# Print-and-apply labeller for carton fronts and tops

**Who needs it, and why**
- Packing halls that ship mixed cartons. Each carton needs a freshly printed A5 label on its top or its leading face.
- One machine on its own stand, beside an existing belt conveyor.
- 200 a year. Middle price: cost matters, but a stopped line costs the buyer more.

**What it must do**
- Serve belts 750 to 900 mm high, with cartons up to 400 mm high and 25 kg.
- Accept carton heights that vary by 300 mm within a run, without resetting.
- Apply 15 front labels or 25 top labels a minute.
- Press no harder than 150 N.
- Lean 5° either way, to suit a sloping belt.
- Let one person set its height with at most 50 N of hand force.
- Take new label rolls without tools.
- Drop nothing when air or power fails. Every emergency stop also stops the conveyor. Electrics to IEC 60204-1.

**What it must fit**
- Bought print engine: flange 245 × 300 mm, five M5 screws, 168 mm print width, 300 dpi, 400 mm/s, 230 V, 300 W.
- Label rolls up to 300 mm across, 160 mm wide, on 76 mm cores.
- One 230 V, 10 A socket; air at 6 bar, G1/4.
- The conveyor stops a carton on a signal, within a 20 mm band. Under it, a foot has 900 mm between the legs and 150 mm of height.
- Overall height at most 2,500 mm; mass at most 160 kg.
- Dry hall with cardboard dust, 5 to 40 °C.

**How we make it**
- We build labelling machines, with our own sheet-metal and machining shop.
- No money for dies or moulds.
- One fitter builds each machine. A hoist is free for the stand only; everything else stays under 25 kg a lift.

# The design

## One pad for two faces

The label has to reach a carton's top anywhere in a 300 mm band, and also its leading face. Two applicators would double the valves, guides and hoses. A swinging arm that reaches 300 mm down also sweeps about 300 mm along the belt, and meets each carton height at another angle.

I choose one vacuum pad that hangs from a quarter-turn swivel on a vertical slide. Flat, it labels tops. Upright, it comes down in front of a stopped carton. The stroke is 400 mm: the pad's face goes from 40 mm above the head's lower edge to 360 mm below it. Cartons pass under that edge, so the usable band for tops is about 350 mm. For a front the slide always runs to its end, where the upright pad's upper edge is 144 mm below the head; that band is only about 140 mm.

For a front label the pad needs travel of its own. The carton stops within 20 mm; with 5 mm spare at each end that makes 30 mm. A small cylinder draws the pad in, and a spring lets it out. The spring (1.4 mm wire, 15 coils) gives 0.555 N/mm × 47 mm = 26 N with the pad out and 43 N with it in. Between those ends the carton feels 29 to 40 N. The 16 mm cylinder pulls 151 mm² × 0.6 MPa = 90 N against the 43 N.

## Moving the pad quickly without crushing the carton

A servo and belt could make the stroke, but would need a drive, a brake and force control. Air is already there for the vacuum. A 25 mm cylinder lifts with 412 mm² × 0.6 = 247 N against about 55 N of weight. A sealed regulator holds the down stroke at 1.5 bar: 491 mm² × 0.15 = 74 N, or about 129 N with the weight. A rodless cylinder would save overhead height, but at the top of the column the plain one ends at 2,237 mm, inside the limit.

A sensor sees the pad rise after 7 mm and reverses the stroke, which leaves 23 mm to stop in. The return at 1 m/s carries ½ × 5.6 kg × 1² = 2.8 J. The cylinder adds about 1.9 J over the shock absorber's 10 mm, which is rated 9 J. Pilot-operated check valves on both cylinder ports shut the air in when pressure goes, so the carrier doesn't fall, though it can sink slowly as seals leak.

Two hardened 16 mm rods, 90 mm apart, run in self-aligning ball bushes 64 mm apart. The worst case is a 25 kg carton that the belt drags against the lowered pad: about 123 N at a friction of 0.5. The front rod takes 64% of it, and the lever multiplies it by 8.9: 700 N on the lower bush, rated 2,200 N. At the lower bush's middle the rod sees 79 N × 503 mm / 402 mm³ = 99 MPa.

## Turning it

A vane actuator of 5 N m drives the pad's arm directly. The swinging 2.2 kg, about 70 mm off the axis, needs 1.5 N m. The remaining 3.5 N m lets a 40 N press lie 87 mm off the pad's middle. A 17 × 30 bearing in line with the pad's middle keeps the press off the actuator's own bearings. A cable chain brings hoses and one sensor lead to the carrier.

## A plate that everything hangs on

A welded frame would need machined pads for engine, reels and applicator. A single aluminium plate, 498 × 450 × 10 mm, gives them all one face, cut and drilled flat. Engine, display, web rollers and applicator sit in front; a housing 280 mm deep sits behind.

Mains stays in a separate box on the housing's right wall. Only the engine's sheathed cord leaves it at mains voltage. Inside the housing a partition divides air from 24 V gear. Gauges, throttles and bowl lie behind a clear door.

## Keeping the web tight

The discs stand 161 mm apart and the unwind disc is 300 mm across. A sprung dancer tightens a band brake on the unwind, and web pull releases it; a motor there would gain nothing. The rewind is driven by a stepper at 3 to 1. On an empty core 400 mm/s asks 400 / 38 = 10.5 rad/s, or 600°/s; the drive gives 750. Usual liners reach 40% of the web's thickness, so that of a whole label roll winds up to √(0.4 × (300² − 76²) + 76²) = 199 mm. The rewind's dancer therefore stops 16° out, where the liner passes 102 mm from the rewind's axis and leaves room for 204 mm; at 27° it would pass at 88 mm and allow only 176. The outer disc is 210 mm across, to cover the full roll. At 7 N that roll needs 0.7 N m against 1.8. The outer discs snap on with a ball plunger, so a roll change takes no tools.

## A column that one hand can set

A single tube would leave the spindle outside it, at least 50 mm off its middle. Two 40 × 80 × 3 mm tubes, 50 mm apart with a web behind, take the spindle between them and stay light. The head, about 80 kg and 470 mm in front, bends them with 370 N m: 13 MPa, and a lean of about 0.13°.

The carriage slides on acetal strips 294 mm long. It would lock itself only above a friction of 294 / (2 × 460) = 0.32. A Tr20×4 spindle lifts about 100 kg with 981 N × 9 mm × 0.23 = 2.0 N m, or 15 N on the 140 mm crank before the carriage's friction. It locks itself, so no brake is needed. The price is 150 turns for the full 600 mm.

The foot is an H, 766 mm wide and 1,010 mm deep, 110 mm high where it goes under the conveyor. The front levelling feet stand about 330 mm ahead of the head's centre of mass.

A bent steel yoke, 90 × 15 mm, holds the head by two bolts a side, one of them in an arc slot.

## Shapes for a shop without tooling

- **Stand:** sawn S235 tube and laser-cut plate, welded and powder-coated.
- **Housing:** 1.5 mm stainless 304, laser-cut and bent. Corners stay open, and clinch nuts replace threads that thin sheet can't hold.
- **Blocks and plates:** mostly 6061 aluminium, milled (the base plate is laser-cut), with paired guide bores made in one set-up.
- **Shafts:** C45, turned. Guide rods and pad pins are bought shafting, cut and tapped.
- **Discs and clear door:** polycarbonate, routed. The pad's face is HDPE, milled.

The bent yoke varies in width, so a shim on each side is picked to fit. The equipment panel gets one for the same reason.

## Building and servicing it

The stand comes first, then spindle, carriage and yoke. The bare plate with its walls goes into the yoke while it is light. Mains box, reel modules, engine (15 kg), display and applicator follow. The wired equipment panel drops in from above, and the cover closes the housing. That cover lifts off upward, because the yoke passes behind it. Each reel's cover draws off to the right.

## Check against the brief

The lean along the belt's run, the jack screws, the relief valve, the guard, the rod lock and the swivel's brake named here are not yet in the model below; all of them hold up its release.

- **Belts and cartons:** met. The head's lower edge sets from 800 to 1,400 mm; the tallest case needs just over 1,300.
- **300 mm variation:** met for tops, about 350; missed for fronts, about 140. A5 stands 210 mm high there, so cartons up to 400 mm could vary by 190 at most: ask the buyer whether 140 will do.
- **Rate:** to be tested. At full speed, moves and printing add up to 2.6 s for a front and 1.8 s for a top, against 4.0 and 2.4, without valve delays.
- **150 N:** 129 N by sum; impact to be tested. Missed if the regulator fails: the press then rises to 350 N. A relief valve after it must pass the full flow below (150 − 55) / 491 = 0.19 MPa. At 2.9 bar absolute against 7 that takes 7 / 2.9 = 2.4 times the failed regulator's passage, so the valve and its branch have to be sized to the regulator. The return pulls with 247 − 55 = 192 N, so an interlocked guard must keep hands out; its openings for the cartons have to be worked out.
- **Lean:** met for a belt that slopes sideways, 7.5° each way; missed for one that climbs or falls along its run, since the yoke's axis lies along the belt. The head hangs 70 mm in front of that axis and drops its nose with 785 N × 70 mm = 55 N m, so it must be propped before the bolts are slackened. To lean along the run, the yoke must turn on a centre pin and arc slots at the carriage; both leans need a jack screw to hold the slackened head. How that joint is guided and clamped has to be worked out together with the carriage.
- **Hand force:** to be tested; 15 N plus friction.
- **Tool-free rolls:** met; the outer disc, held by a ball plunger in its ring, pulls off by hand.
- **Engine and rolls:** engine met, with a 245 × 300 mm flange on five M5 screws; full rolls not shown. There is room for liners up to (204² − 76²) / (300² − 76²) = 43% of the web's thickness, and usual ones reach 40%, a margin that loose winding can use up. The wound roll has to be measured; above 204 mm, a further roller must lead the liner lower past it. The rewind dancer's short swing is to be tested.
- **Air or power failure:** missed in part. Shut-in air holds the carrier only until it leaks away; a lasting hold needs a rod lock on the cylinder. The vented swivel lets an upright pad sink, and without vacuum its label can fall. The swivel needs a spring-applied, air-released brake, whose weight lowers both pressure settings of the down stroke; its place at the shaft has to be worked out. Ask the buyer whether a label may fall.
- **Stops, IEC 60204-1:** a two-channel stop chain with contacts to the conveyor is in place; to be tested.
- **Supply:** met, 300 + 150 = 450 W of the socket's 2,300 W, and a G1/4 air inlet.
- **Foot and height:** met, 766 mm of 900, 110 mm of 150, and 2,237 mm, or about 2,260 leaned back, of 2,500.
- **Mass:** estimated at 135 kg without guard, brake and the other changes, to be weighed with them.
- **Dust and 40 °C:** to be tested. There is no fan, only slots under a hood and in the mains box's lid.
- **Tooling:** met, no dies or moulds. **Lifts under 25 kg:** to be weighed.
- **Cost:** not costed; parts and the fitter's hours for 200 a year have to be added up before release. **Line stops:** not shown; an endurance run has to tell which parts wear out first.

design.py (build123d, millimetres) builds the pieces and their assembly, and ends with product, the parts list, where each made piece names the folder of its shop programs. Its other words: bodies: what moves as one, the first standing still; joins: how the copies of a body hold; joints: a tree, each at 0 in the pose drawn; holds_by: the pair that keeps a setting, or hand, or load; stops: copies that meet at the end of a range; loops: pins that close a linkage; couples: gears, screws, belts and cables; followers: pushed along until they touch; springs: their two ends; cables: drawn only; order: each copy with the way it comes from, and how far; show: about six seconds of the product at work; slings: cloth or cord fast to two bodies; bends: pressed aside as the other moves; yearly: how many are made in a year; spec: the ratings, loads, sizes and flows of such a product; drives: what moves each axis; tools: tool points with their payload; unit: two parts of one bought reducer or screw. Part 1 of 6:

FILE: design.py
"""Print-and-apply labeller for the front and the top of cartons, left-hand build, on its column stand."""

import math
from functools import cache

from build123d import *


# Places are given in the head's frame: u to the right from the middle of the engine, v up from the
# lower edge of the base plate, w forward from its front face. Pieces are drawn with x, y, z along u, v, w.
HEAD_HEIGHT = 1400  # lower edge of the base plate above the floor, at the top of its travel; for belts 750 to 900 high
FRONT, BACK, UP, DOWN, RIGHT, LEFT = (0, 0, 1), (0, 0, -1), (0, 1, 0), (0, -1, 0), (1, 0, 0), (-1, 0, 0)


def polar(radius, angle, centre=(0, 0)):
    return centre[0] + radius * math.cos(math.radians(angle)), centre[1] + radius * math.sin(math.radians(angle))


def grid(xs, ys):
    return [(x, y) for x in xs for y in ys]


def shifted(spots, x, y):
    return [(a + x, b + y) for a, b in spots]


# Screws: ISO metric, by nominal size
PITCH = {3: 0.5, 4: 0.7, 5: 0.8, 6: 1, 8: 1.25, 10: 1.5, 12: 1.75}
CLEARANCE = {3: 3.4, 4: 4.5, 5: 5.5, 6: 6.6, 8: 9, 12: 13.5}
COUNTERBORE = {4: 8, 6: 11, 8: 15}
CAP_HEAD = {3: (5.5, 2.5), 4: (7, 3), 5: (8.5, 4), 6: (10, 5), 8: (13, 6), 12: (18, 10)}  # ISO 4762: head, key
BUTTON_HEAD = {3: (5.7, 1.65, 2), 4: (7.6, 2.2, 2.5), 5: (9.5, 2.75, 3)}  # ISO 7380: head, height, key
SMALL_KEY = {3: 2, 4: 2.5, 5: 3, 6: 4, 8: 5}
NUT = {3: (5.5, 2.4), 4: (7, 3.2), 12: (18, 10.8)}  # ISO 4032: across flats, height
WASHER = {5: (5.3, 10, 1), 12: (13, 24, 2.5)}  # ISO 7089
LOCK_WASHER, TAG_T = (4.3, 8, 1), 0.8  # for M4
SUNK_HEAD = 2.24  # ISO 10642: head over nominal size
CLINCH_HOLE = 6.4  # for an M5 self-clinching nut
G18, G18_PITCH = 9.73, 0.907  # ISO 228 G1/8

# Travel of the axes
HEIGHT_TRAVEL = 600
TILT = 7.5  # each way
STROKE = 400
SWIVEL_TURN, SWIVEL_POSE = 90, 11
PAD_TRAVEL, PAD_SPEED = 30, 200
LIFT_SPEED, TAMP_SPEED = 1000, 500  # up and down, as the throttles are set
UNWIND_SWING, REWIND_SWING = (-20, 20), (-8, 16)  # the unwind's band grips at 12, where the arm rests without a web

# Base plate
PLATE_U, PLATE_H, PLATE_T = (-255, 243), 450, 10
ENGINE_OPENING = (-108, 108, 28, 304)
ENGINE_HOLES = [*grid((-116.5, 0, 116.5), [313.5]), *grid((-116.5, 116.5), [50])]  # five M5 of a print engine's 245 x 300 flange
HOSE_SLOT, CHAIN_SLOT = (-206, -182, 356, 402), (-172, -136, 330, 370)
LEAD_HOLE, LEAD_HOLE_D = (134, 287), 16.5
PLATE_EARTH = (165, 385)
SPARE_HOLES = [*grid((-216, -166, 152, 202), [11]), *grid((-216, -166), (255, 275, 295, 315, 438))]  # M6, for other applicators
WEB_GUIDE_HOLES = [(146, 42), (159, 136)]  # M5, for the guides of narrow webs
SPARE_SLOT = (-194, -158, 58, 66)  # for their leads
AIR_TUBE, AIR_TUBE_D, AIR_TUBE_BORE, AIR_TUBE_W = (-102, 12), 10, 5, (-30, 180)
AIR_JETS, AIR_JET_D, AIR_JET_ANGLE = (45, 75, 105, 135, 165), 1.2, 150
SOCKET_U, SOCKET_V, SOCKET_HOLE = -176, (110, 140, 170, 200), 16.2
SOCKET_WINDOW = (SOCKET_U - 16, SOCKET_U + 16, 94, 216)
SOCKET_PANEL_HOLES = grid((SOCKET_U - 12, SOCKET_U + 12), (85, 225))

# Rear housing
SHEET_T, SHEET_R = 1.5, 1.5
HOUSING_U, HOUSING_BACK, HOUSING_BEVEL = (-234, 212), -290, 60
MID_U = sum(HOUSING_U) / 2  # middle of housing, yoke and column
WALL_FOOT, WALL_LIP = 34, 22  # flanges to the base plate and under the cover
WALL_SCREW_IN, WALL_SCREW_V = 25, (40, 245, 400)
WALL_HOLES = grid((HOUSING_U[0] + WALL_SCREW_IN, HOUSING_U[1] - WALL_SCREW_IN), WALL_SCREW_V)
COVER_SCREW_IN, COVER_SCREW_V, COVER_SCREW_W = 13, (60, 350), -60
FLOOR_SCREW_W = (-60, -240)
COVER_SCREW_U = (HOUSING_U[0] + COVER_SCREW_IN, HOUSING_U[1] - COVER_SCREW_IN)
HOOD = (-26, 111, 110, 220)  # over the entry of the data cables
HOOD_DEPTH = 40
SERVICE_OPENING, SERVICE_LAP, SERVICE_T = (-203, -40, 32, 250), (10, 22), 3  # in the back, behind gauges, bowl and throttles
SERVICE_SCREWS = grid((SERVICE_OPENING[0] + 25, SERVICE_OPENING[1] - 25), (SERVICE_OPENING[2] - SERVICE_LAP[1] / 2, SERVICE_OPENING[3] + SERVICE_LAP[1] / 2))
STOP_BUTTON, BUTTON_HOLE = (375, -245), 22.3  # v, w in the left wall, for whoever works at the handwheel or the service door
STATION, STATION_SIZE, STATION_BUTTONS = (150, 420), (68, 106, 53), (22, -22)  # u, w; stop and reset on a lead, which go on the conveyor's frame at the operator's place
AIR_INLET, AIR_INLET_HOLE = (30, -262), 16.2  # v, w in the left wall
SENSOR_SOCKETS = grid((104, 72, 40), [-240])  # v, w in the right wall: two product sensors and the lamp
STOP_SOCKET, STATION_GLAND, LINE_SOCKET = grid((104, 72, 40), [-270])
GLAND_HOLE = 12.2
DATA_LEAD = (133, -60)  # u and w of the data cable's way through the top
REWIND_LEAD, GROMMET_HOLE = (90, -40), 20  # v and w of the way from the housing to the rewind

# Connection box: it holds all terminals that carry mains, and opens only with a key
BOX_U, BOX_V, BOX_W = (HOUSING_U[1], 386), (275, 425), (-255, -140)
MAINS_WAY, LOW_WAY = (368, -228), (322, -228)  # v, w: one for the engine's cord and the earths, one for 24 V
BOX_SCREWS = grid((290, 410), (-155, -240))  # v, w
LID_SCREW_U, LID_SCREW_W, LID_LIP = (265, 350), -244, 22
LID_VENTS, LID_VENT = grid(range(244, 335, 10), (300, 400)), (3, 24)
INLET, INLET_CUT, INLET_SCREWS = (384, -226), (27.5, 47.5), 20  # v, w of the IEC 60320 C14 inlet
BOX_EARTH = (228, -175)  # u, w
MAINS_RAIL, MAINS_RAIL_W, MAINS_RAIL_LENGTH, MAINS_RAIL_HOLES = (299, 350), BOX_W[1] - SHEET_T, 160, [(-72, 0), (72, 0)]
TERMINAL_U, CONTACTOR_U, SUPPLY_U = 236, 258, 321
SUPPLY_SIZE, SUPPLY_STEP, SUPPLY_CLAMPS = (105, 90, 58), 36, (-40, -33, -26, -19)
TERMINAL_PITCH, TERMINAL_DEEP, TERMINAL_CLAMPS, CLAMP_DEEP = 5.2, 44, (-28, -14, 14, 28), 6  # four clamps to a terminal, one conductor to a clamp
MAINS_TERMINALS, CONTROL_TERMINALS = ("PE", "PE 2", "N", "L"), ("24 V", "0 V", "0 V 2", "safe", "stop 1", "stop 2", "stop 3", "stop 4", "reset")

# Equipment panel and what it carries
PANEL_W, PANEL_T, PANEL_V, PANEL_LIP = -199, 5, (25, 443), 30
PANEL_SHIM_T, PANEL_SHIM_WIDE = 2, 16  # the panel goes in with this much play; the shim is picked from 1 to 3 thick to fill it
PANEL_SCREWS = [(50, -179), (434, -179)]  # v, w
PANEL_WINDOWS = [(-205, -140, 262, 385), (28, 74, 325, 395), (97, 175, 297, 413), (10, 60, 45, 140)]  # for hoses, for leads, for the safety relay, and for the engine's plugs
PARTITION_U, PARTITION_FOOT, PARTITION_WAY = 3, (160, 430, 18), (300, -245)  # air on its left, behind the service door; 24 V on its right
PARTITION_HOLES = grid([PARTITION_U + 11], (175, 295, 415))
DRIVE, DRIVE_SIZE, DRIVE_HOLES = (130, 88), (118, 75, 34), [(-55, 0), (55, 0)]
RAIL, RAIL_LENGTH, RAIL_HOLES, RAIL_STANDOFF = (136, 355), 106, [(-47, 0), (47, 0)], 40
RELAY_RAIL_W = PANEL_W + PANEL_T + RAIL_STANDOFF + 1  # in front of the panel, which leaves 128 between rail and cover
RELAY_U, RELAY_SIZE, CONTROL_TERMINAL_U = 110, (22.5, 99, 114.5), 148
VALVES, VALVE_PITCH, VALVE_HOLES = (-120, 205), 16.5, [(-66, 0), (66, 0)]
VALVE_PORTS = {"down": (-167, -1), "pilot": (-173, 1), "up": (-162, 1), "upright": (-151, 1), "flat": (-140, 1), "pad": (-129, 1), "blow": (-70, 1), "vacuum": (-123, -1), "assist": (-108, -1), "supply": (-92, -1)}  # u, and upper or lower side
PORT_REACH, PORT_W, BRANCH_L, BRANCH_ASIDE = 36, PANEL_W - 11, 28, 4.5
EJECTOR, EJECTOR_HOLES, EJECTOR_PORTS = (-10, 205), [(0, -42), (0, 42)], (-22, 0, 22)
TAMP, TAMP_HOLES, TAMP_PORT = (-207, 205), [(0, -42), (0, 42)], 34
FILTER, REGULATOR, REGULATOR_PORT = (-65, 85), (-150, 85), 27
REGULATOR_HOLES, EARTH = [(-REGULATOR_PORT, -8), (REGULATOR_PORT, -8)], (188, 425)
GEAR_HOLES = [*shifted(DRIVE_HOLES, *DRIVE), *shifted(VALVE_HOLES, *VALVES), *shifted(EJECTOR_HOLES, *EJECTOR), *shifted(REGULATOR_HOLES, *FILTER), *shifted(REGULATOR_HOLES, *REGULATOR), *shifted(TAMP_HOLES, *TAMP)]
DRAIN = (FILTER[0], PANEL_W - 21)  # u, w, under the bowl
FOOT_T = 3  # mounting feet of these units
BOARD, BOARD_SIZE, BOARD_T, BOARD_HOLES, STANDOFF = (108, 222), (160, 120), 1.6, grid((-74, 0, 74), (-54, 54)), 10
BOARD_PLUGS = {"supply": (-55, -50), "display": (-22, -53), "stepper": (13, -53), "valves": (34, -53), "line": (58, -53),  # one plug to a lead
               "product 1": (-49, 41), "product 2": (-35, 41), "lamp": (-22, 41), "engine": (0, 41), "vacuum": (56, 41),
               "low label": (-56, 53), "dancer": (-42, 53), "lift home": (14, 53), "lift out": (28, 53), "carrier": (46, 53)}

# Yoke
TILT_V, TILT_W, CLAMP_ARM = 195, -120, 45
CHEEK_T, CHEEK_H, CHEEK_END = 15, 120, -190
CHEEK_U = (HOUSING_U[0] - CHEEK_T / 2, HOUSING_U[1] + CHEEK_T / 2)
CHEEK_SCREW_V = (-45, 0, 45)
CHEEK_HOLES = grid(CHEEK_U, [TILT_V + v for v in CHEEK_SCREW_V])
YOKE_T, YOKE_H, YOKE_R, YOKE_BEVEL, YOKE_NOSE, YOKE_BACK = 15, 90, 24, 80, 35, -462
SHIM_T, SHIM = 2, (-20, 65, -40, 40)  # picked from 0.5 to 4 thick to suit the width that the yoke is bent to
YOKE_HALF = HOUSING_U[1] - MID_U + CHEEK_T + SHIM_T + YOKE_T
TILT_PLATE = (13, 37, 3)  # ISO 7093
YOKE_HOLES, TILT_HOLE, TILT_SLOT = grid((-16, 16), (-26, 26)), 13, 6.9

# Column and carriage
TUBE_WIDE, TUBE_DEEP, TUBE_WALL, COLUMN_SLOT = 40, 80, 3, 50
COLUMN_HALF = COLUMN_SLOT / 2 + TUBE_WIDE
CARRIAGE_V, CARRIAGE_T, CARRIAGE_H, CARRIAGE_SIDE, CARRIAGE_GAP, CARRIAGE_SCREW_V = 170, 15, 310, 20, 3, 110
CARRIAGE_SCREWS = grid([s * (COLUMN_HALF + CARRIAGE_GAP + CARRIAGE_SIDE / 2) for s in (-1, 1)], (-CARRIAGE_SCREW_V, CARRIAGE_SCREW_V))
STRIP, STRIP_R, STRIP_POCKET = (28, 294, 6), 8, 3.2
GIB_T, GIB_TRAVEL, GIB_SCREW_V, GIB_SCREW_L = 2, 1, (-130, 130), 20  # screws behind the rear and side strips take up the tolerance of the welded column
GIB_POCKET = STRIP_POCKET + GIB_T + GIB_TRAVEL
COLUMN_W = YOKE_BACK - CARRIAGE_T - CARRIAGE_GAP - TUBE_DEEP / 2
TUBE_U = (COLUMN_SLOT + TUBE_WIDE) / 2
SPINDLE_W, SPINDLE_D, SPINDLE_LEAD, JOURNAL = COLUMN_W + 12, 20, 4, 15
WEB_W, WEB_T = COLUMN_W - 16, 12  # front of the web that closes the slot
NUT_BLOCK, NUT_BLOCK_V, NUT_BLOCK_HOLES = (44, 50, 56), 295, grid((-15, 15), (-3, 17))
NUT_D, NUT_FLANGE, NUT_FLANGE_T, NUT_HOLES = 32, 52, 8, [polar(21, 45 + 90 * k) for k in range(4)]  # screwed to its block, the nut both lifts and pulls down
HEIGHT_STOPS = (NUT_BLOCK_V + NUT_BLOCK[1] / 2 + 6, NUT_BLOCK_V - NUT_BLOCK[1] / 2 - NUT_FLANGE_T - HEIGHT_TRAVEL - 6)  # M12 screws
COLUMN_TOP, STEEL_T, CAP_SIZE, CAP_NOTCH, CAP_SCREW_U = 345, 12, (146, 96), 41, 28
THRUST_SEAT, THRUST_H, WHEEL_HUB = COLUMN_TOP + 18, 9, 22
WHEEL_D, WHEEL_CRANK = 315, 140

# Foot
FOOT_H, FOOT_OUT = 28, 10  # levelling foot: height, and how far it is screwed out
RAIL_SIDE, RAIL_WALL, RAIL_U, RAIL_W = 60, 3, 300, (-670, 330)
CROSS_WIDE, CROSS_WALL = 120, 4
LUG, LUG_HOLE, LUG_W = (100, 48), 58, (-625, 285)
LUG_V = FOOT_H + FOOT_OUT - HEAD_HEIGHT
RAIL_V = LUG_V + STEEL_T + RAIL_SIDE / 2
FLANGE_SIZE, FLANGE_T, FLANGE_HOLES = (220, 96), 15, grid((-90, 90), (-28, 28))
FLANGE_V = RAIL_V + RAIL_SIDE / 2 + FLANGE_T
COLUMN_FOOT = FLANGE_V + FLANGE_T

# Reel modules, about their own axes
UNWIND, REWIND = (286, 434), (286, 134)
MODULE_T, MODULE_EDGE = 12, 99
UNWIND_PLATE, REWIND_PLATE, REWIND_BEVEL = (-133, MODULE_EDGE, -177, 46), (-90, MODULE_EDGE, -72, 121), 28
UNWIND_HOLES, REWIND_HOLES = grid((-117, -52), (-156, -9)), grid((-78, -52), (-38, 84))
REEL_COVER_X, REEL_COVER_H, REEL_COVER_DEPTH = -38, 178, 96  # one size for both reels, wide enough for the bearing housings
REEL_TAB = (18, 14)  # of the wall that stays when a cover is drawn off to the right
UNWIND_TABS, REWIND_TABS = grid([REEL_COVER_X + 11.5], (-115, -41)), grid([REEL_COVER_X + 11.5], (-41, 55))
UNWIND_COVER_Y, REWIND_COVER_Y = UNWIND_PLATE[3] - REEL_COVER_H, REWIND_PLATE[2]
REEL_BEARING = (20, 42, 12)  # 6004
HOUSING_D, HOUSING_L, HOUSING_LIP, SPIGOT_D, SPIGOT_L, SHAFT_WAY = 68, 59, 5, 48, 2.8, 36
HOUSING_SCREWS = [polar(28.5, 45 + 90 * k) for k in range(4)]
BEARING_W = (HOUSING_LIP - HOUSING_L, SPIGOT_L - REEL_BEARING[2])
SHAFT_W, SHAFT_COLLAR, SHAFT_END_D, SHAFT_STEP = (-86, 80), 25, 10, -58
MANDREL_D, MANDREL_W, MANDREL_BOSS, MANDREL_SCREW_W = 40, (20, 205), 22, (58, 72)
DISC_T, DISC_W, DISC_BORE = 3, (24, 188), 41
UNWIND_DISC, REWIND_DISC, SMALL_DISC = 300, 250, 210
DISC_HOLES, REEL_POSE = [polar(30, 60 + 120 * k) for k in range(3)], 10
CORE_D, RING_D, RING_L, RING_SCREW = 76.2, 75.6, 20, 7  # 3 inch label core
MIDDLE_RING_W = 108  # past the middle of the roll
LEAF, LEAF_T, LEAF_WIDE, LEAF_FREE = [(21, 0), (34, 0), (37.7, 36), (30, 52)], 0.8, 12, 7  # radius and length; let go, it stands so many degrees further out
LEAF_SCREW, LEAF_ANGLES = 25, (30, 150, 270)
GRIP_D, GRIP_L, GRIP_SINK = 76, 14, 4.5
LABEL_ROLL, LINER_ROLL, WEB_WIDTH, WEB_THICK = 185, 165, 152, 0.2
WEB_EDGE = DISC_W[0] + DISC_T + 0.5
HUB_W, BELT_W, BAND_W = -65, -79, -71  # behind the module plates
DRUM_D, DRUM_SCREW_W, BAND_T, BAND_WIDE = 61, -82.25, 1, 10
DRUM_RIM, BAND_SLACK = 68, 1.6  # the lever takes up this slack in 12 degrees
BAND_LOOP = ((0, -BAND_SLACK), -(DRUM_D + BAND_T) / 2 - BAND_SLACK)  # clockwise from the post, as the reel turns, so that the band tightens itself
BAND_STUD, BAND_END, BAND_FLATS = (-13, 20, 34), 23, (BAND_W - 6, BAND_W + 6, 3.5)  # from the post: the stud's tip, its ferrule, and the webbing's end
BELT_PITCH, BELT_TEETH, BELT_WIDE, REEL_TEETH, MOTOR_TEETH = 3, 82, 9, 48, 16  # 3M
MOTOR_ANGLE, MOTOR_DISTANCE = -27.5, 73.4
MOTOR = polar(MOTOR_DISTANCE, MOTOR_ANGLE)
MOTOR_SIDE, MOTOR_L, MOTOR_PILOT, MOTOR_SHAFT, MOTOR_HOLES = 56.4, 56, 38.1, 6.35, grid((-23.57, 23.57), (-23.57, 23.57))  # NEMA 23
MOTOR_PLATE_T = 5

# Dancers and rollers
UNWIND_PIVOT, UNWIND_ARM, UNWIND_ANGLE, UNWIND_LEVER = (79, -9), 134, -54, 145
REWIND_PIVOT, REWIND_ARM, REWIND_ANGLE, REWIND_LEVER = (59, 49), 168, -69, 40
PIVOT_D, PIVOT_BORE, PIVOT_NOSE, PIVOT_BODY, PIVOT_L = 10, 12, 18, 24, 44
ARM_WIDE, ARM_T, ARM_W, ARM_END = 20, 8, MODULE_T + 1.2, 12
LEVER_T, LEVER_W, SPRING_ARM, BAND_ARM, LEVER_PIN = 8, -PIVOT_L - 1.2, 32, 22, 6
LEVER_SCREWS = (225, 250)  # the set screws' angles in the unwind's and the rewind's lever
FLAG_ARM, FLAG_ANGLE, FLAG_LEAD = 32, 142, 23  # the rewind's flag leaves its sensor bare up to 0 degrees and covers it from 10 on
DANCER_SENSOR = polar(FLAG_ARM, REWIND_LEVER + FLAG_ANGLE + FLAG_LEAD, REWIND_PIVOT)
SPRING_W, POST_D = -37, 10
UNWIND_PIN, REWIND_PIN = polar(SPRING_ARM, UNWIND_LEVER, UNWIND_PIVOT), polar(SPRING_ARM, REWIND_LEVER, REWIND_PIVOT)
BAND_PIN = polar(BAND_ARM, UNWIND_LEVER + 90, UNWIND_PIVOT)
UNWIND_POSTS, REWIND_POSTS = [(47, -110), (69, -51)], [(-27, 81), (-20, -55)]  # the first of each holds the spring
DANCER_SPRING = dict(wire=1.2, outer=10, active_coils=40, free_length=64, fitted_length=round(math.dist(UNWIND_PIN, UNWIND_POSTS[0]) - (LEVER_PIN + POST_D) / 2, 2))  # 5 to 12 N on the web
REWIND_SPRING = dict(wire=1.8, outer=12, active_coils=32, free_length=74, fitted_length=round(math.dist(REWIND_PIN, REWIND_POSTS[0]) - (LEVER_PIN + POST_D) / 2, 2))  # 5 to 7 N on the liner
ARM_TAIL = 22  # pushed beyond the grip of its band, the unwind arm stops by its tail
STOP_OFFSET = ARM_WIDE / 2 + CAP_HEAD[6][0] / 2  # a screw's head stops the arm
UNWIND_STOPS = [polar(STOP_OFFSET, UNWIND_ANGLE + UNWIND_SWING[0] - 90, polar(60, UNWIND_ANGLE + UNWIND_SWING[0], UNWIND_PIVOT)),
                polar(STOP_OFFSET, UNWIND_ANGLE + UNWIND_SWING[1] - 90, polar(-ARM_TAIL, UNWIND_ANGLE + UNWIND_SWING[1], UNWIND_PIVOT))]
REWIND_STOPS = [polar(STOP_OFFSET, REWIND_ANGLE + turn + side, polar(reach, REWIND_ANGLE + turn, REWIND_PIVOT)) for turn, side, reach in zip(REWIND_SWING, (-90, 90), (40, 26))]
ROLLER_D, ROLLER_BORE, ROLLER_W, ROLLER_BEARING = 25, 19, (24.5, 204.5), (12, 21, 5)  # 6801
GUIDE_ROLLERS = [(162, 208), (146, 62)]
DANCER_ROLLERS = [polar(UNWIND_ARM, UNWIND_ANGLE, shifted([UNWIND_PIVOT], *UNWIND)[0]), polar(REWIND_ARM, REWIND_ANGLE, shifted([REWIND_PIVOT], *REWIND)[0])]
ROLLERS = DANCER_ROLLERS + GUIDE_ROLLERS
EYE, EYE_ANGLE, EYE_SIZE, EYE_PITCH = (-87, -138), -32, (32, 18, 10), 24  # low-label sensor; it looks at the reel's axis
EYE_SPACER = (3.2, 6, 20)  # brings it between the discs
EYE_W = MODULE_T + EYE_SPACER[2]
EYE_HOLES = [polar(s * EYE_PITCH / 2, EYE_ANGLE, EYE) for s in (-1, 1)]

# Print engine
ENGINE_FLANGE, ENGINE_FLANGE_T, ENGINE_BACK = (-122.5, 122.5, 20, 320), 12, -165
DOOR_U, DOOR_V, DOOR_W, DOOR_T = (-102, 119), (39, 256), (100, 247), 3
WINDOW, WINDOW_R, WINDOW_FRAME = (-77, 94, 64, 231), 25, 5
HINGE_U, HINGE_WIDE, HINGE_R = (-65, 75), 50, 7
HINGE_V = DOOR_V[1] + HINGE_R
CONSOLE, CONSOLE_W, CONSOLE_SCREEN = (-102, 68, DOOR_V[1], 308), 60, (-92, -22, 272, 303)
PLATEN, PLATEN_D, PEEL_BAR, PEEL_D, ENGINE_SIDE_W = (-84, 31), 20, (-106, 37), 4, 190
RIBBON_SPOOLS = [(-45, 180), (60, 180)]
ENGINE_MAINS, MAINS_NOSE = (35, 70), (23, 15.5, 4.5, 17)  # IEC 60320 C13 and C14: wide, high, bevel, deep
ENGINE_PORT, PORT_NOSE = (35, 115), (25, 8, 2, 6)  # D-sub of 15 pins

# Display
DISPLAY, DISPLAY_SIZE, DISPLAY_DEPTH, DISPLAY_FRONT_T, DISPLAY_FLOOR = (2, 403), (170, 102), 32, 2, 4
DISPLAY_RIM, DISPLAY_HOLES, DISPLAY_FRONT_HOLES = 2.5, [(-45, 0), (45, 0)], grid((-79, 79), (-40, 40))
LCD_V, LCD_BOARD, LCD_VIEW, LCD_HOLES, LCD_SEAT = 22, (146, 43), (123, 26), grid((-69.5, 69.5), (-18, 18)), 22  # 20 x 2 characters
KEYS, KEY_HOLE = grid((-60, -20, 0, 20, 60), [-14]), 12.2
LAMPS, LAMP_HOLE = grid((KEYS[0][0], KEYS[-1][0]), [-2]), 4

# Applicator, about the lift's axis
LIFT_U, LIFT_W = -218, 92
BLOCK, BLOCK_V = (56, 105, 150), 244
BLOCK_TOP, BLOCK_MID = BLOCK_V + BLOCK[1], BLOCK_V + BLOCK[1] / 2
BLOCK_FOOT = (44, 10)  # a narrower foot under the block sets the bushes further apart
FOOT_V = BLOCK_V - BLOCK_FOOT[1]
BLOCK_SCREWS, BLOCK_DOWELS, BLOCK_FACE_HOLES = grid((-44, 44), (-67, 67)), [(0, -21), (0, 21)], grid((-15, 15), (-35, 35))
ROD_D, ROD_SPAN, BUSH_D, BUSH_L, BUSH_ROOM = 16, (-45, 45), 26, 36, 100  # self-aligning ball bushes 16 x 26 x 36, 64 apart
RETAINER_T, RETAINER_HOLES = 3, grid((-15, 15), (-63, 63))
SHOCK_D, SHOCK_W, SHOCK_BODY, SHOCK_STROKE, SHOCK_NUT = 12, -21, (6, 58), 10, (14, 5)  # M12 x 1; its body from the carrier at home
SHOCK_FLATS = 4
PILOT_ASIDE = 11  # a check valve's pilot port beside its main port
GUARD_D, GUARD_WALL, GUARD_L, GUARD_CAP, GUARD_VENT = 25, 1.5, 445, 8, 4
GUARD_SEAT, CYLINDER_LOCK = 24.5, 11
CYLINDER_NOSE, CYLINDER_D, CYLINDER_CAP, CYLINDER_CAP_L, CYLINDER_ROD, CYLINDER_L = 22, 26.5, 30, 17, 10, STROKE + 64  # ISO 6432, bore 25
ROD_THREAD, ROD_NUT, ROD_SETTING = (28, 50), (17, 5), 2  # from the cylinder's shoulder; the thread sets the pad's height at the peel edge
REED_V, REED_D, TIE_V = (392, 770), 7, 507
REED_LEADS, REED_LEAD_D = [(-298, 352, 50), (-301, 240, 18), (-290, 185, 16)], 4.5  # corners between which the switches' two leads are tied together, behind the upright pad
SIDE_T, ADAPTER_U, ADAPTER_T = 12, (-288, -176), 12
SIDE_U = LIFT_U - BLOCK[0] / 2 - SIDE_T / 2
SIDE_SCREW_V, DOWEL_SLIP = (-30, 0, 30), 6.03
ADAPTER_HOLES = grid((-232, -190), (BLOCK_MID - 32, BLOCK_MID + 32))
CARRIER, CARRIER_TOP, CARRIER_SEAT, CARRIER_SINK = (50, 20, 124), 215, 6, 8.5
CARRIER_V = CARRIER_TOP - CARRIER[1]
ROD_L = 550
COUPLING_D, COUPLING_L = 16, BLOCK_TOP - ROD_THREAD[0] - ROD_SETTING - ROD_NUT[1] - CARRIER_TOP + CARRIER_SEAT
COUPLING_FLATS = (12, 24, 7)  # from, to, off the axis: for a 14 spanner
CHAIN_U, CHAIN_SIZE, CHAIN_WAY, CHAIN_PITCH, CHAIN_PIN, CHAIN_SEAT = -154, (40, 24), (32, 18), 30, 8, 13
CHAIN_LINKS, CHAIN_FIXED_RUN, CHAIN_TURN, CHAIN_FIXED_V = 27, 8, 36, 409
CHAIN_HOLES, CHAIN_BRACKET_T, CHAIN_BRACKET_W = [(-9, 8), (9, 8)], 3, (62, 84)
CHAIN_LIDS = (26, 20)  # lengths of the crossbars, outside and inside the bend
SENSOR_BOX, SENSOR_BOX_SIZE = (CHAIN_U, 211), (36, 26, 12)  # on the chain's bracket; the sensors of swivel and pad plug in here
SENSOR_BOX_HOLES, SENSOR_BOX_SOCKETS, SENSOR_PLUG_TURN = [(-13, -8), (13, 8)], [(-5, 5), (5, -5)], 225


def chain_heading(link, lift=0):
    """How far a link leans forward from upright. The bend rolls along at half the lift's speed."""
    return min(180, max(0, CHAIN_TURN * (link + 0.5 - CHAIN_FIXED_RUN + lift / (2 * CHAIN_PITCH))))


CHAIN_PINS = [(CHAIN_FIXED_V, CHAIN_SEAT)]  # v, w
for link in range(CHAIN_LINKS):
    CHAIN_PINS.append(polar(CHAIN_PITCH, chain_heading(link), CHAIN_PINS[-1]))
CHAIN_END_V, CHAIN_FRONT = round(CHAIN_PINS[-1][0], 6), CHAIN_PINS[-1][1] + CHAIN_SEAT

# Swivel and pad, about the swivel's axis
SWIVEL_V, BRACKET_W, BRACKET_T, BRACKET_SCREW_U = 149, 100, 12, (-16, 16)
ACTUATOR_SIDE, ACTUATOR_CORNER, ACTUATOR_L, ACTUATOR_PILOT, ACTUATOR_HOLES = 80, 14, 44, 30, grid((-26, 26), (-26, 26))
ACTUATOR_W = BRACKET_W + BRACKET_T
ACTUATOR_CAP, ACTUATOR_CAP_L, ACTUATOR_SHAFT, KEY_WIDE, KEY_TOP = 88, 34, 12, 4, 7.8  # DIN 6885 key 4 x 4
ACTUATOR_PORTS = [(-18, 123), (-18, 143)]  # v, w
SWIVEL_BEARING, SWIVEL_LIP = (17, 30, 7), 1.5  # 6903, in line with the pad's middle: it takes the tamp force off the actuator's own bearings
SWING_W, SWING_T, SWING_HUB, SWING_SINK = 73, 25, 22, 7
SWING_SCREWS, SWING_SCREW_SINK, SWING_SLOT = grid((-12, 12), [-50]), 10, 3  # below the actuator, in reach from the front
PAD, PAD_FACE_V, PAD_W, FACE_T, BACK_T, BACK_L = (215, 150), -109, 105, 12, 8, 192
BACK_V = PAD_FACE_V + FACE_T + BACK_T
MOUNT_WIDE, MOUNT_T, MOUNT_Z = 80, 60, (-67, SWING_W - PAD_W)  # behind the swivel arm
MOUNT_V = BACK_V + PAD_TRAVEL
PAD_PINS, PAD_PIN_Z, PAD_PIN_D, PAD_PIN_L, PAD_PIN_SEAT = (-26, 26), -52.5, 12, 95, 3
PAD_PIN_FIT = PAD_PIN_D + 0.03  # the seat of a pin
PAD_BUSH, PAD_BUSH_L, PAD_POCKET, PAD_SHOULDER = 21, 57, 45, 80  # long linear ball bushes 12 x 21 x 57
PAD_RETAINER_HOLES = grid((-13, 13), [-39])
PAD_SENSOR, PAD_SENSOR_GAP = 11, 1  # above the mount: it sees a pin rise after 7 mm of travel
PAD_SPRING = dict(wire=1.4, outer=18, active_coils=15, free_length=122, fitted_length=PAD_POCKET + PAD_TRAVEL)  # 26 to 43 N
PAD_CYLINDER, PAD_CYLINDER_V, PAD_CYLINDER_ROD = (21, 32, 51.5), MOUNT_V + 6, 8  # bore 16, stroke 35: it draws the pad back from a carton's front
PAD_CYLINDER_X, PAD_CYLINDER_PORT, PAD_ROD_SINK = (MOUNT_WIDE + PAD_CYLINDER[0]) / 2, 4.5, 4.4
PAD_CYLINDER_HOLES = grid((8, 43), [15])  # from its nose, and in front of its rod
CHANNEL_ROWS, CHANNEL_END, CHANNEL, JET_COLUMNS, SUCTION_D = [21 * k for k in range(-3, 4)], 88, (8, 5), [25 * k - 87.5 for k in range(8)], 1.5
PAD_SCREWS = [*grid((-75, 75), (-52.5, 52.5)), *grid((-25, 25), (-31.5, 31.5))]
VACUUM_PORT = (-75, CHANNEL_ROWS[-1])

HEAD = Location(Plane((0, 0, HEAD_HEIGHT), x_dir=(1, 0, 0), z_dir=(0, -1, 0)))
CUT = Mode.SUBTRACT
LOW = (Align.CENTER, Align.CENTER, Align.MIN)


# Features

def facing(spot, way=FRONT, x=None):
    """The plane at spot whose z looks along way."""
    return Plane(spot, x_dir=x or (UP if abs(way[0]) > 0.99 else Vector(RIGHT) - Vector(way) * way[0]), z_dir=way)


def on(spots, z):
    return [(x, y, z) for x, y in spots]


def block(x0, x1, y0, y1, z0, z1, r=0, mode=Mode.ADD):
    """A box between these faces, its corners along z rounded by r."""
    with BuildSketch(Plane.XY.offset(z0)) as outline:
        with Locations(((x0 + x1) / 2, (y0 + y1) / 2)):
            RectangleRounded(abs(x1 - x0), abs(y1 - y0), r) if r else Rectangle(abs(x1 - x0), abs(y1 - y0))
    extrude(outline.sketch, amount=z1 - z0, mode=mode)


def slab(wide, high, z0, z1, r=0, mode=Mode.ADD, centre=(0, 0)):
    block(centre[0] - wide / 2, centre[0] + wide / 2, centre[1] - high / 2, centre[1] + high / 2, z0, z1, r, mode)


def boss(d, length, spots, way=FRONT, mode=Mode.ADD):
    """Cylinders that rise from the spots along way."""
    with Locations(*[facing(s, way) for s in spots]):
        Cylinder(d / 2, length, align=LOW, mode=mode)


def hexagon(flats, length, spot=(0, 0, 0), way=FRONT, mode=Mode.ADD):
    with BuildSketch(facing(spot, way)) as outline:
        RegularPolygon(flats / 2, 6, major_radius=False)
    extrude(outline.sketch, amount=length, mode=mode)


def keyed(wide, high, bevel, z0, z1, centre=(0, 0), mode=Mode.ADD):
    """The nose or the mouth of a plug: its two upper corners are bevelled, so that it fits one way."""
    with BuildSketch(Plane.XY.offset(z0)) as outline:
        with Locations(centre):
            Rectangle(wide, high)
        chamfer(outline.vertices().group_by(Axis.Y)[-1], bevel)
    extrude(outline.sketch, amount=z1 - z0, mode=mode)


def drill(d, depth, spots, way=FRONT):
    """Holes into the face that looks along way."""
    boss(d, depth, spots, tuple(-Vector(way)), CUT)


def tap(m, depth, spots, way=FRONT, pitch=None):
    """Blind threads, drilled three pitches deeper."""
    pitch = pitch or PITCH[m]
    drill(round(m - pitch + 0.01, 1), depth + 3 * pitch, spots, way)
    drill(m, depth, spots, way)


def countersink(m, depth, spots, way=FRONT):
    drill(CLEARANCE[m], depth, spots, way)
    with Locations(*[facing(s, tuple(-Vector(way))) for s in spots]):
        Cone(SUNK_HEAD * m / 2, m / 2, (SUNK_HEAD - 1) * m / 2, align=LOW, mode=CUT)


def counterbore(m, depth, sink, spots, way=FRONT):
    drill(CLEARANCE[m], depth, spots, way)
    drill(COUNTERBORE[m], sink, spots, way)


def lead_in(d, spots, way=FRONT, size=0.5):
    """A chamfer at the mouth of a seat."""
    with Locations(*[facing(s, tuple(-Vector(way))) for s in spots]):
        Cone(d / 2 + size, d / 2, size, align=LOW, mode=CUT)


def turned(*corners, mode=Mode.ADD):
    """A body of revolution about z through corners (diameter, z), or (diameter, z, chamfer)."""
    points, outline = [Vector(c[0] / 2, c[1]) for c in corners], []
    for k, (corner, p) in enumerate(zip(corners, points)):
        outline += [p + (points[(k + s) % len(points)] - p).normalized() * corner[2] for s in (-1, 1)] if len(corner) > 2 else [p]
    with BuildSketch(Plane.XZ) as section:
        with BuildLine():
            Polyline(*outline, close=True)
        make_face()
    revolve(section.sketch, Axis.Z, mode=mode)


def sleeve(bore, d, z0, z1, edge=0.3):
    turned((bore, z0, edge), (d, z0, edge), (d, z1, edge), (bore, z1, edge))


def bent(points, t, r):
    """The section of a bent sheet. The points run along its outside and turn left; r is the inside radius."""
    points = [Vector(*p) for p in points]
    normals = [Vector(a.Y - b.Y, b.X - a.X).normalized() for a, b in zip(points, points[1:])]
    inside = [p + (m + n) * (t / (1 + m.dot(n))) for p, m, n in zip(points, normals[:1] + normals, normals + normals[-1:])]
    with BuildSketch() as section:
        with BuildLine():
            FilletPolyline(*points, radius=r + t)
            FilletPolyline(*inside, radius=r)
            Line(points[0], inside[0])
            Line(points[-1], inside[-1])
        make_face()
    return section.sketch


def flange(a, b, inward, rise, length, t=SHEET_T, r=SHEET_R):
    """A square flange along the outer corner from a to b; the sheet lies inward, the flange goes along rise."""
    plane, run = Plane(a, x_dir=rise, z_dir=Vector(rise).cross(Vector(inward))), Vector(b) - Vector(a)
    extrude(plane * bent([(0, r + t + 1), (0, 0), (length, 0)], t, r), amount=run.length, dir=run)


def tray(plane, x0, x1, y0, y1, heights, t=SHEET_T, r=SHEET_R):
    """A sheet that lies on plane, with flanges of these heights at x0, x1, y0 and y1 (0: none)."""
    a, b, c, d = [edge + way * (t + r) * bool(high) for edge, way, high in zip((x0, x1, y0, y1), (1, -1, 1, -1), heights)]
    with BuildSketch(plane) as floor:
        with Locations(((a + b) / 2, (c + d) / 2)):
            Rectangle(b - a, d - c)
    extrude(floor.sketch, amount=t)
    sides = [((x0, c), (x0, d), plane.x_dir), ((x1, c), (x1, d), -plane.x_dir), ((a, y0), (b, y0), plane.y_dir), ((a, y1), (b, y1), -plane.y_dir)]
    for (start, end, inward), high in zip(sides, heights):
        if high:
            flange(plane.from_local_coords(start), plane.from_local_coords(end), inward, plane.z_dir, high, t, r)


def tangent(a, ra, b, rb):
    """The direction, in degrees, from each centre to the line that touches two circles (a radius is negative where the line runs clockwise)."""
    return math.degrees(math.atan2(b[1] - a[1], b[0] - a[0]) - math.asin((rb - ra) / math.dist(a, b))) - 90


def wrap(wheels, closed=False):
    """Draws a line over the wheels (centre, radius) into the open BuildLine, and returns its ends."""
    pairs = list(zip(wheels, wheels[1:] + wheels[:closed]))
    angles = [tangent(*a, *b) for a, b in pairs]
    for k, (((a, ra), (b, rb)), angle) in enumerate(zip(pairs, angles)):
        Line(polar(ra, angle, a), polar(rb, angle, b))
        if closed or k < len(pairs) - 1:
            after = angles[(k + 1) % len(angles)]
            turn = (after - angle) % 360 if rb > 0 else -((angle - after) % 360)
            ThreePointArc(polar(rb, angle, b), polar(rb, angle + turn / 2, b), polar(rb, after, b))
    return polar(wheels[0][1], angles[0], wheels[0][0]), polar(wheels[-1][1], angles[-1], wheels[-1][0])


def hull(wheels, plane=Plane.XY):
    """The sketch inside a line drawn anticlockwise round the wheels (centre, radius)."""
    with BuildSketch(plane) as outline:
        with BuildLine():
            wrap(wheels, closed=True)
        make_face()
    return outline.sketch


# Foot and column

def box_tube(wide, high, wall, length):
    with BuildPart() as tube:
        with BuildSketch():
            RectangleRounded(wide, high, 2 * wall)
            RectangleRounded(wide - 2 * wall, high - 2 * wall, wall, mode=CUT)
        extrude(amount=length)
    return tube.part


def make_foot_rail():
    return box_tube(RAIL_SIDE, RAIL_SIDE, RAIL_WALL, RAIL_W[1] - RAIL_W[0])


def make_foot_cross_tube():
    return box_tube(CROSS_WIDE, RAIL_SIDE, CROSS_WALL, 2 * RAIL_U - RAIL_SIDE)


def make_foot_lug():
    with BuildPart() as lug:
        block(-22, LUG[0] - 22, -LUG[1] / 2, LUG[1] / 2, 0, STEEL_T, 10)
        drill(12, STEEL_T, [(LUG_HOLE, 0, STEEL_T)])
    return lug.part


def make_foot_pad():
    with BuildPart() as pad:
        slab(*FLANGE_SIZE, 0, FLANGE_T, 10)
        drill(12, FLANGE_T, on(FLANGE_HOLES, FLANGE_T))
    return pad.part


def make_column_tube():
    return box_tube(TUBE_WIDE, TUBE_DEEP, TUBE_WALL, COLUMN_TOP - COLUMN_FOOT)


def make_column_web():
    with BuildPart() as web:
        block(-COLUMN_SLOT / 2, COLUMN_SLOT / 2, 0, COLUMN_TOP - COLUMN_FOOT, -WEB_T, 0)
        drill(12, WEB_T, [(0, v - COLUMN_FOOT, 0) for v in HEIGHT_STOPS])  # M12 for the stop screws
    return web.part


def make_column_flange():
    with BuildPart() as plate:
        slab(*FLANGE_SIZE, 0, FLANGE_T, 10)
        drill(CLEARANCE[12], FLANGE_T, on(FLANGE_HOLES, FLANGE_T))
        drill(JOURNAL + 2, FLANGE_T, [(0, COLUMN_W - SPINDLE_W, FLANGE_T)])  # H7 for the spindle's lower bush
    return plate.part


def make_column_cap():
    axis = COLUMN_W - SPINDLE_W
    with BuildPart() as cap:
        slab(*CAP_SIZE, 0, STEEL_T, 8)
        drill(CAP_NOTCH, STEEL_T, [(0, axis, STEEL_T)])
        block(-CAP_NOTCH / 2, CAP_NOTCH / 2, -CAP_SIZE[1], axis, 0, STEEL_T, mode=CUT)  # the spindle goes in from the front
        drill(6, STEEL_T, on(grid((-CAP_SCREW_U, CAP_SCREW_U), [axis]), STEEL_T))
    return cap.part


def make_spindle_housing():
    seat, top = THRUST_SEAT - COLUMN_TOP, STEEL_T + 10
    with BuildPart() as housing:
        turned((JOURNAL + 2, 0, 0.5), (CAP_NOTCH - 0.5, 0, 1), (CAP_NOTCH - 0.5, STEEL_T), (70, STEEL_T, 0.5), (70, top, 1), (28.3, top, 0.5), (28.3, seat), (JOURNAL + 2, seat))
        drill(CLEARANCE[6], top - STEEL_T, on(grid((-CAP_SCREW_U, CAP_SCREW_U), [0]), top))
    return housing.part


def make_nut_block():
    wide, high, deep = NUT_BLOCK
    axis = SPINDLE_W - (YOKE_BACK - CARRIAGE_T)
    with BuildPart() as part:
        slab(wide, high, -deep, 0)
        drill(NUT_D, high, [(0, -high / 2, axis)], DOWN)
        lead_in(NUT_D, [(0, -high / 2, axis)], DOWN)
        tap(6, 16.5, on(NUT_BLOCK_HOLES, 0))
        tap(5, 13.5, [(x, -high / 2, axis + z) for x, z in NUT_HOLES], DOWN)
    return part.part


def strip_pocket(centre, z0, z1):
    slab(STRIP[0] + 0.4, STRIP[1] + 0.4, z0, z1, STRIP_R + 0.2, CUT, centre)


def carriage_plate(pocket):
    """z = 0 is the face toward the column."""
    slab(2 * (COLUMN_HALF + CARRIAGE_GAP + CARRIAGE_SIDE), CARRIAGE_H, 0, CARRIAGE_T, 4)
    for side in (-1, 1):
        strip_pocket((side * TUBE_U, 0), 0, pocket)
    drill(CLEARANCE[8], CARRIAGE_T, on(CARRIAGE_SCREWS, CARRIAGE_T))


def make_carriage_front():
    with BuildPart() as plate:
        carriage_plate(STRIP_POCKET)
        drill(12, CARRIAGE_T, on(shifted(YOKE_HOLES, 0, TILT_V - CARRIAGE_V), CARRIAGE_T))
        drill(CLEARANCE[6], CARRIAGE_T, on(shifted(NUT_BLOCK_HOLES, 0, NUT_BLOCK_V - CARRIAGE_V), CARRIAGE_T))
    return plate.part


def make_carriage_back():
    with BuildPart() as plate:
        carriage_plate(GIB_POCKET)
        drill(8, CARRIAGE_T, on(grid((-TUBE_U, TUBE_U), GIB_SCREW_V), CARRIAGE_T))
    return plate.part


def make_carriage_side():
    half = TUBE_DEEP / 2 + CARRIAGE_GAP
    with BuildPart() as side:
        slab(2 * half, CARRIAGE_H, 0, CARRIAGE_SIDE)
        strip_pocket((0, 0), 0, GIB_POCKET)
        drill(8, CARRIAGE_SIDE, on(grid([0], (*GIB_SCREW_V, 0)), CARRIAGE_SIDE))  # the clamping lever goes into the middle of either side
        for way in (LEFT, RIGHT):
            tap(8, 17, [(way[0] * half, v, CARRIAGE_SIDE / 2) for v in (-CARRIAGE_SCREW_V, CARRIAGE_SCREW_V)], way)
    return side.part


def make_slide_strip():
    with BuildPart() as strip:
        slab(STRIP[0], STRIP[1], 0, STRIP[2], STRIP_R)
    return strip.part


def make_gib_plate():
    with BuildPart() as gib:
        slab(STRIP[0], STRIP[1], 0, GIB_T, STRIP_R)
    return gib.part


# Yoke, about the tilt axis

def make_yoke():
    back = YOKE_BACK - TILT_W
    side = [(YOKE_HALF - YOKE_BEVEL, back), (YOKE_HALF, back + YOKE_BEVEL), (YOKE_HALF, YOKE_NOSE)]
    with BuildPart() as yoke:
        extrude(Plane.XZ * bent([(-x, z) for x, z in side[::-1]] + side, YOKE_T, YOKE_R), amount=YOKE_H / 2, both=True)
        fillet(yoke.edges().filter_by(Axis.X).group_by(Axis.Z)[-1], 20)
        with BuildSketch(Plane((0, 0, 0), x_dir=BACK, z_dir=RIGHT)):
            Circle(TILT_HOLE / 2)
            SlotArc(Edge.make_circle(CLAMP_ARM, start_angle=-TILT_SLOT, end_angle=TILT_SLOT), TILT_HOLE)
        extrude(amount=YOKE_HALF, both=True, mode=CUT)
        drill(CLEARANCE[12], YOKE_T, on(YOKE_HOLES, back), BACK)
    return yoke.part


def make_yoke_cheek():
    front = -PLATE_T - TILT_W
    with BuildPart() as cheek:
        slab(CHEEK_T, CHEEK_H, CHEEK_END - TILT_W, front)
        fillet(cheek.edges().filter_by(Axis.X).group_by(Axis.Z)[0], 20)
        drill(12, CHEEK_T, [(CHEEK_T / 2, 0, z) for z in (0, -CLAMP_ARM)], RIGHT)
        tap(8, 17, on(grid([0], CHEEK_SCREW_V), front))
    return cheek.part


def make_yoke_shim():
    with BuildPart() as shim:
        with BuildSketch():
            with Locations((sum(SHIM[:2]) / 2, 0)):
                RectangleRounded(SHIM[1] - SHIM[0], SHIM[3] - SHIM[2], 5)
            with Locations((0, 0), (CLAMP_ARM, 0)):
                Circle(TILT_HOLE / 2, mode=CUT)
        extrude(amount=SHIM_T)
    return shim.part


# Base plate and rear housing, about the head's origin

def make_base_plate():
    with BuildPart() as plate:
        block(*PLATE_U, 0, PLATE_H, -PLATE_T, 0, 6)
        for opening in (ENGINE_OPENING, HOSE_SLOT, CHAIN_SLOT, SOCKET_WINDOW):
            block(*opening, -PLATE_T, 0, 5, CUT)
        block(*SPARE_SLOT, -PLATE_T, 0, 3.5, CUT)
        drill(LEAD_HOLE_D, PLATE_T, on([LEAD_HOLE], 0))
        drill(4, PLATE_T, on([*SOCKET_PANEL_HOLES, PLATE_EARTH], 0))
        drill(5, PLATE_T, on(ENGINE_HOLES + WALL_HOLES + WEB_GUIDE_HOLES + shifted(DISPLAY_HOLES, *DISPLAY), 0))
        drill(6, PLATE_T, on(SPARE_HOLES + ADAPTER_HOLES + shifted(UNWIND_HOLES, *UNWIND) + shifted(REWIND_HOLES, *REWIND), 0))
        drill(CLEARANCE[4], PLATE_T, on(shifted(CHAIN_HOLES, CHAIN_U, CHAIN_FIXED_V), 0))
        drill(CLEARANCE[6], PLATE_T, on(GUIDE_ROLLERS, 0))
        countersink(8, PLATE_T, on(CHEEK_HOLES, 0))
        drill(AIR_TUBE_D + 0.2, PLATE_T, on([AIR_TUBE], 0))
        drill(4, AIR_TUBE[1], [(AIR_TUBE[0], 0, -PLATE_T / 2)], DOWN)  # set screw for the air tube
    return plate.part


def make_socket_panel():
    with BuildPart() as panel:
        block(SOCKET_U - 21, SOCKET_U + 21, 76, 234, -SHEET_T, 0, 3)
        drill(SOCKET_HOLE, SHEET_T, on(grid([SOCKET_U], SOCKET_V), 0))
        drill(CLEARANCE[4], SHEET_T, on(SOCKET_PANEL_HOLES, 0))
    return panel.part

def housing_side(inward):
    """A side wall with its outer face at x = 0, and four flanges that point inward."""
    s, bend = inward[0], SHEET_T + SHEET_R
    front, back, low, high = -PLATE_T, HOUSING_BACK + SHEET_T, SHEET_T, PLATE_H - SHEET_T
    bevel = HOUSING_BEVEL - 2 * bend + 4
    corners = [(low + bend, front - bend), (high - bend, front - bend), (high - bend, back + bend + bevel), (high - bend - bevel, back + bend), (low + bend, back + bend)]
    extrude(Face(Wire.make_polygon([(0, v, w) for v, w in corners])), amount=SHEET_T, dir=inward)
    flange((0, low + bend, front), (0, high - bend, front), BACK, inward, WALL_FOOT)
    flange((0, low + bend, back), (0, high - bend - bevel, back), FRONT, inward, WALL_LIP)
    flange((0, low, front - bend), (0, low, back + bend), UP, inward, WALL_LIP)
    flange((0, high, front - bend), (0, high, PANEL_W + PANEL_LIP + 4), DOWN, inward, WALL_LIP)  # short, so that the equipment panel drops in
    drill(CLEARANCE[5], SHEET_T, on(grid([s * WALL_SCREW_IN], WALL_SCREW_V), front))
    drill(CLINCH_HOLE, SHEET_T, on(grid([s * COVER_SCREW_IN], COVER_SCREW_V), back), BACK)
    drill(CLINCH_HOLE, SHEET_T, [(s * COVER_SCREW_IN, high, COVER_SCREW_W)], UP)
    drill(CLINCH_HOLE, SHEET_T, [(s * COVER_SCREW_IN, low, w) for w in FLOOR_SCREW_W], DOWN)
    drill(CLEARANCE[5], SHEET_T, [(0, v, w) for v, w in PANEL_SCREWS], (-s, 0, 0))


def make_left_wall():
    with BuildPart() as wall:
        housing_side(RIGHT)
        drill(BUTTON_HOLE, SHEET_T, [(0, *STOP_BUTTON)], LEFT)
        drill(AIR_INLET_HOLE, SHEET_T, [(0, *AIR_INLET)], LEFT)
    return wall.part


def make_right_wall():
    with BuildPart() as wall:
        housing_side(LEFT)
        for d, spots in ((GROMMET_HOLE, [REWIND_LEAD, MAINS_WAY, LOW_WAY]), (CLEARANCE[5], BOX_SCREWS), (SOCKET_HOLE, [*SENSOR_SOCKETS, STOP_SOCKET, LINE_SOCKET]), (GLAND_HOLE, [STATION_GLAND])):
            drill(d, SHEET_T, [(0, v, w) for v, w in spots], RIGHT)
    return wall.part


def make_housing_floor():
    with BuildPart() as floor:
        block(*HOUSING_U, 0, SHEET_T, HOUSING_BACK + SHEET_T + 0.5, -PLATE_T - 0.5)
        drill(CLEARANCE[5], SHEET_T, [(u, 0, w) for u, w in grid(COVER_SCREW_U, FLOOR_SCREW_W)], DOWN)
        drill(GROMMET_HOLE, SHEET_T, [(DRAIN[0], 0, DRAIN[1])], DOWN)
    return floor.part


def make_housing_cover():
    """Top and back. It lifts off upward, with the head in its yoke."""
    front = -PLATE_T - 0.5
    outside = [(PLATE_H, front), (PLATE_H, HOUSING_BACK + HOUSING_BEVEL), (PLATE_H - HOUSING_BEVEL, HOUSING_BACK), (0, HOUSING_BACK)]
    with BuildPart() as cover:
        extrude(Plane.YZ.offset(HOUSING_U[0]) * bent(outside[::-1], SHEET_T, SHEET_R), amount=HOUSING_U[1] - HOUSING_U[0], dir=RIGHT)
        drill(CLEARANCE[5], SHEET_T, on(grid(COVER_SCREW_U, COVER_SCREW_V), HOUSING_BACK), BACK)
        drill(CLEARANCE[5], SHEET_T, [(u, PLATE_H, COVER_SCREW_W) for u in COVER_SCREW_U], UP)
        drill(GROMMET_HOLE, SHEET_T, [(DATA_LEAD[0], PLATE_H, DATA_LEAD[1])], UP)
        block(*SERVICE_OPENING, HOUSING_BACK, HOUSING_BACK + SHEET_T, 8, CUT)
        drill(CLINCH_HOLE, SHEET_T, on(SERVICE_SCREWS, HOUSING_BACK), BACK)
        for k in range(4):  # breathing slots under the hood
            block(HOOD[0] + 15, HOOD[1] - 15, HOOD[2] + 30 + 15 * k, HOOD[2] + 38 + 15 * k, HOUSING_BACK, HOUSING_BACK + SHEET_T, 3, CUT)
    return cover.part


def make_service_door():
    (left, right, low, high), (aside, over) = SERVICE_OPENING, SERVICE_LAP
    with BuildPart() as door:
        block(left - aside, right + aside, low - over, high + over, 0, SERVICE_T, 8)
        drill(6.5, SERVICE_T, on(SERVICE_SCREWS, SERVICE_T))  # with room for the plastic to grow
    return door.part


def make_cable_hood():
    with BuildPart() as hood:
        tray(Plane.XY.offset(-HOOD_DEPTH), *HOOD, (HOOD_DEPTH, HOOD_DEPTH, 0, HOOD_DEPTH))
    return hood.part


def make_equipment_panel():
    left, right = HOUSING_U[0] + SHEET_T, HOUSING_U[1] - SHEET_T - PANEL_SHIM_T
    with BuildPart() as panel:
        tray(Plane.XY, left, right, *PANEL_V, (PANEL_LIP, PANEL_LIP, 0, 0), PANEL_T, PANEL_T + 1)
        for window in PANEL_WINDOWS:
            block(*window, 0, PANEL_T, 10, CUT)
        drill(CLEARANCE[4], PANEL_T, on(shifted(RAIL_HOLES, *RAIL), PANEL_T))
        drill(3, PANEL_T, on(shifted(BOARD_HOLES, *BOARD), PANEL_T))
        drill(4, PANEL_T, on(GEAR_HOLES + PARTITION_HOLES + [EARTH], PANEL_T))
        for u, way in ((left, LEFT), (right, RIGHT)):
            drill(5, PANEL_T, [(u, v, w - PANEL_W) for v, w in PANEL_SCREWS], way)
    return panel.part


def make_panel_shim():
    with BuildPart() as shim:
        block(*PANEL_V, -PANEL_SHIM_WIDE / 2, PANEL_SHIM_WIDE / 2, 0, PANEL_SHIM_T, 3)
        drill(CLEARANCE[6], PANEL_SHIM_T, [(v, 0, PANEL_SHIM_T) for v, _ in PANEL_SCREWS])
    return shim.part


def make_partition():
    """It stands on the equipment panel, which lies at z = 0, and follows floor and cover at 1 mm."""
    inset, (low, high, foot) = SHEET_T + 1, PARTITION_FOOT
    top, front, back, bevel = PLATE_H - inset, -SHEET_T - SHEET_R, HOUSING_BACK + inset - PANEL_W, HOUSING_BEVEL - 1.5
    with BuildPart() as partition:
        with BuildSketch(Plane.YZ) as outline:
            Polygon((inset, front), (inset, back), (top - bevel, back), (top, back + bevel), (top, front), align=None)
        extrude(outline.sketch, amount=SHEET_T, dir=RIGHT)
        flange((0, low, 0), (0, high, 0), BACK, RIGHT, foot)
        drill(CLEARANCE[4], SHEET_T, on(shifted(PARTITION_HOLES, -PARTITION_U, 0), 0))
        drill(GROMMET_HOLE, SHEET_T, [(0, PARTITION_WAY[0], PARTITION_WAY[1] - PANEL_W)], LEFT)
    return partition.part


def make_connection_box():
    """A tray that is open to the back. Its corners are open too, so that its walls spring to suit the lid."""
    with BuildPart() as box:
        tray(facing((0, 0, BOX_W[1]), BACK), *BOX_U, -BOX_V[1], -BOX_V[0], [BOX_W[1] - BOX_W[0]] * 4)
        drill(CLINCH_HOLE, SHEET_T, [(BOX_U[0], v, w) for v, w in BOX_SCREWS], LEFT)
        drill(GROMMET_HOLE, SHEET_T, [(BOX_U[0], *MAINS_WAY), (BOX_U[0], *LOW_WAY)], LEFT)
        drill(CLEARANCE[4], SHEET_T, on(shifted(MAINS_RAIL_HOLES, *MAINS_RAIL), BOX_W[1]))
        drill(CLEARANCE[4], SHEET_T, [(BOX_EARTH[0], BOX_V[0], BOX_EARTH[1])], DOWN)
        for v, way in zip(BOX_V, (DOWN, UP)):
            drill(CLINCH_HOLE, SHEET_T, [(u, v, LID_SCREW_W) for u in LID_SCREW_U], way)
        with BuildSketch(facing((BOX_U[1], *INLET), RIGHT)):
            RectangleRounded(*INLET_CUT, 2)
            with Locations((-INLET_SCREWS, 0), (INLET_SCREWS, 0)):
                Circle(CLEARANCE[3] / 2)
        extrude(amount=-SHEET_T, mode=CUT)
    return box.part


def make_connection_lid():
    back, low, high = BOX_W[0] - SHEET_T - SHEET_R, BOX_V[0] - SHEET_T, BOX_V[1] + SHEET_T
    with BuildPart() as lid:
        tray(Plane.XY.offset(back), BOX_U[0] + 0.5, BOX_U[1], low, high, (0, 0, LID_LIP, LID_LIP))
        for v, way in ((low, DOWN), (high, UP)):
            drill(CLEARANCE[5], SHEET_T, [(u, v, LID_SCREW_W) for u in LID_SCREW_U], way)
        with BuildSketch(Plane.XY.offset(back)):  # slots that cool the power supply, too narrow for a finger
            with Locations(*LID_VENTS):
                SlotOverall(LID_VENT[1], LID_VENT[0], 90)
        extrude(amount=SHEET_T, mode=CUT)
    return lid.part
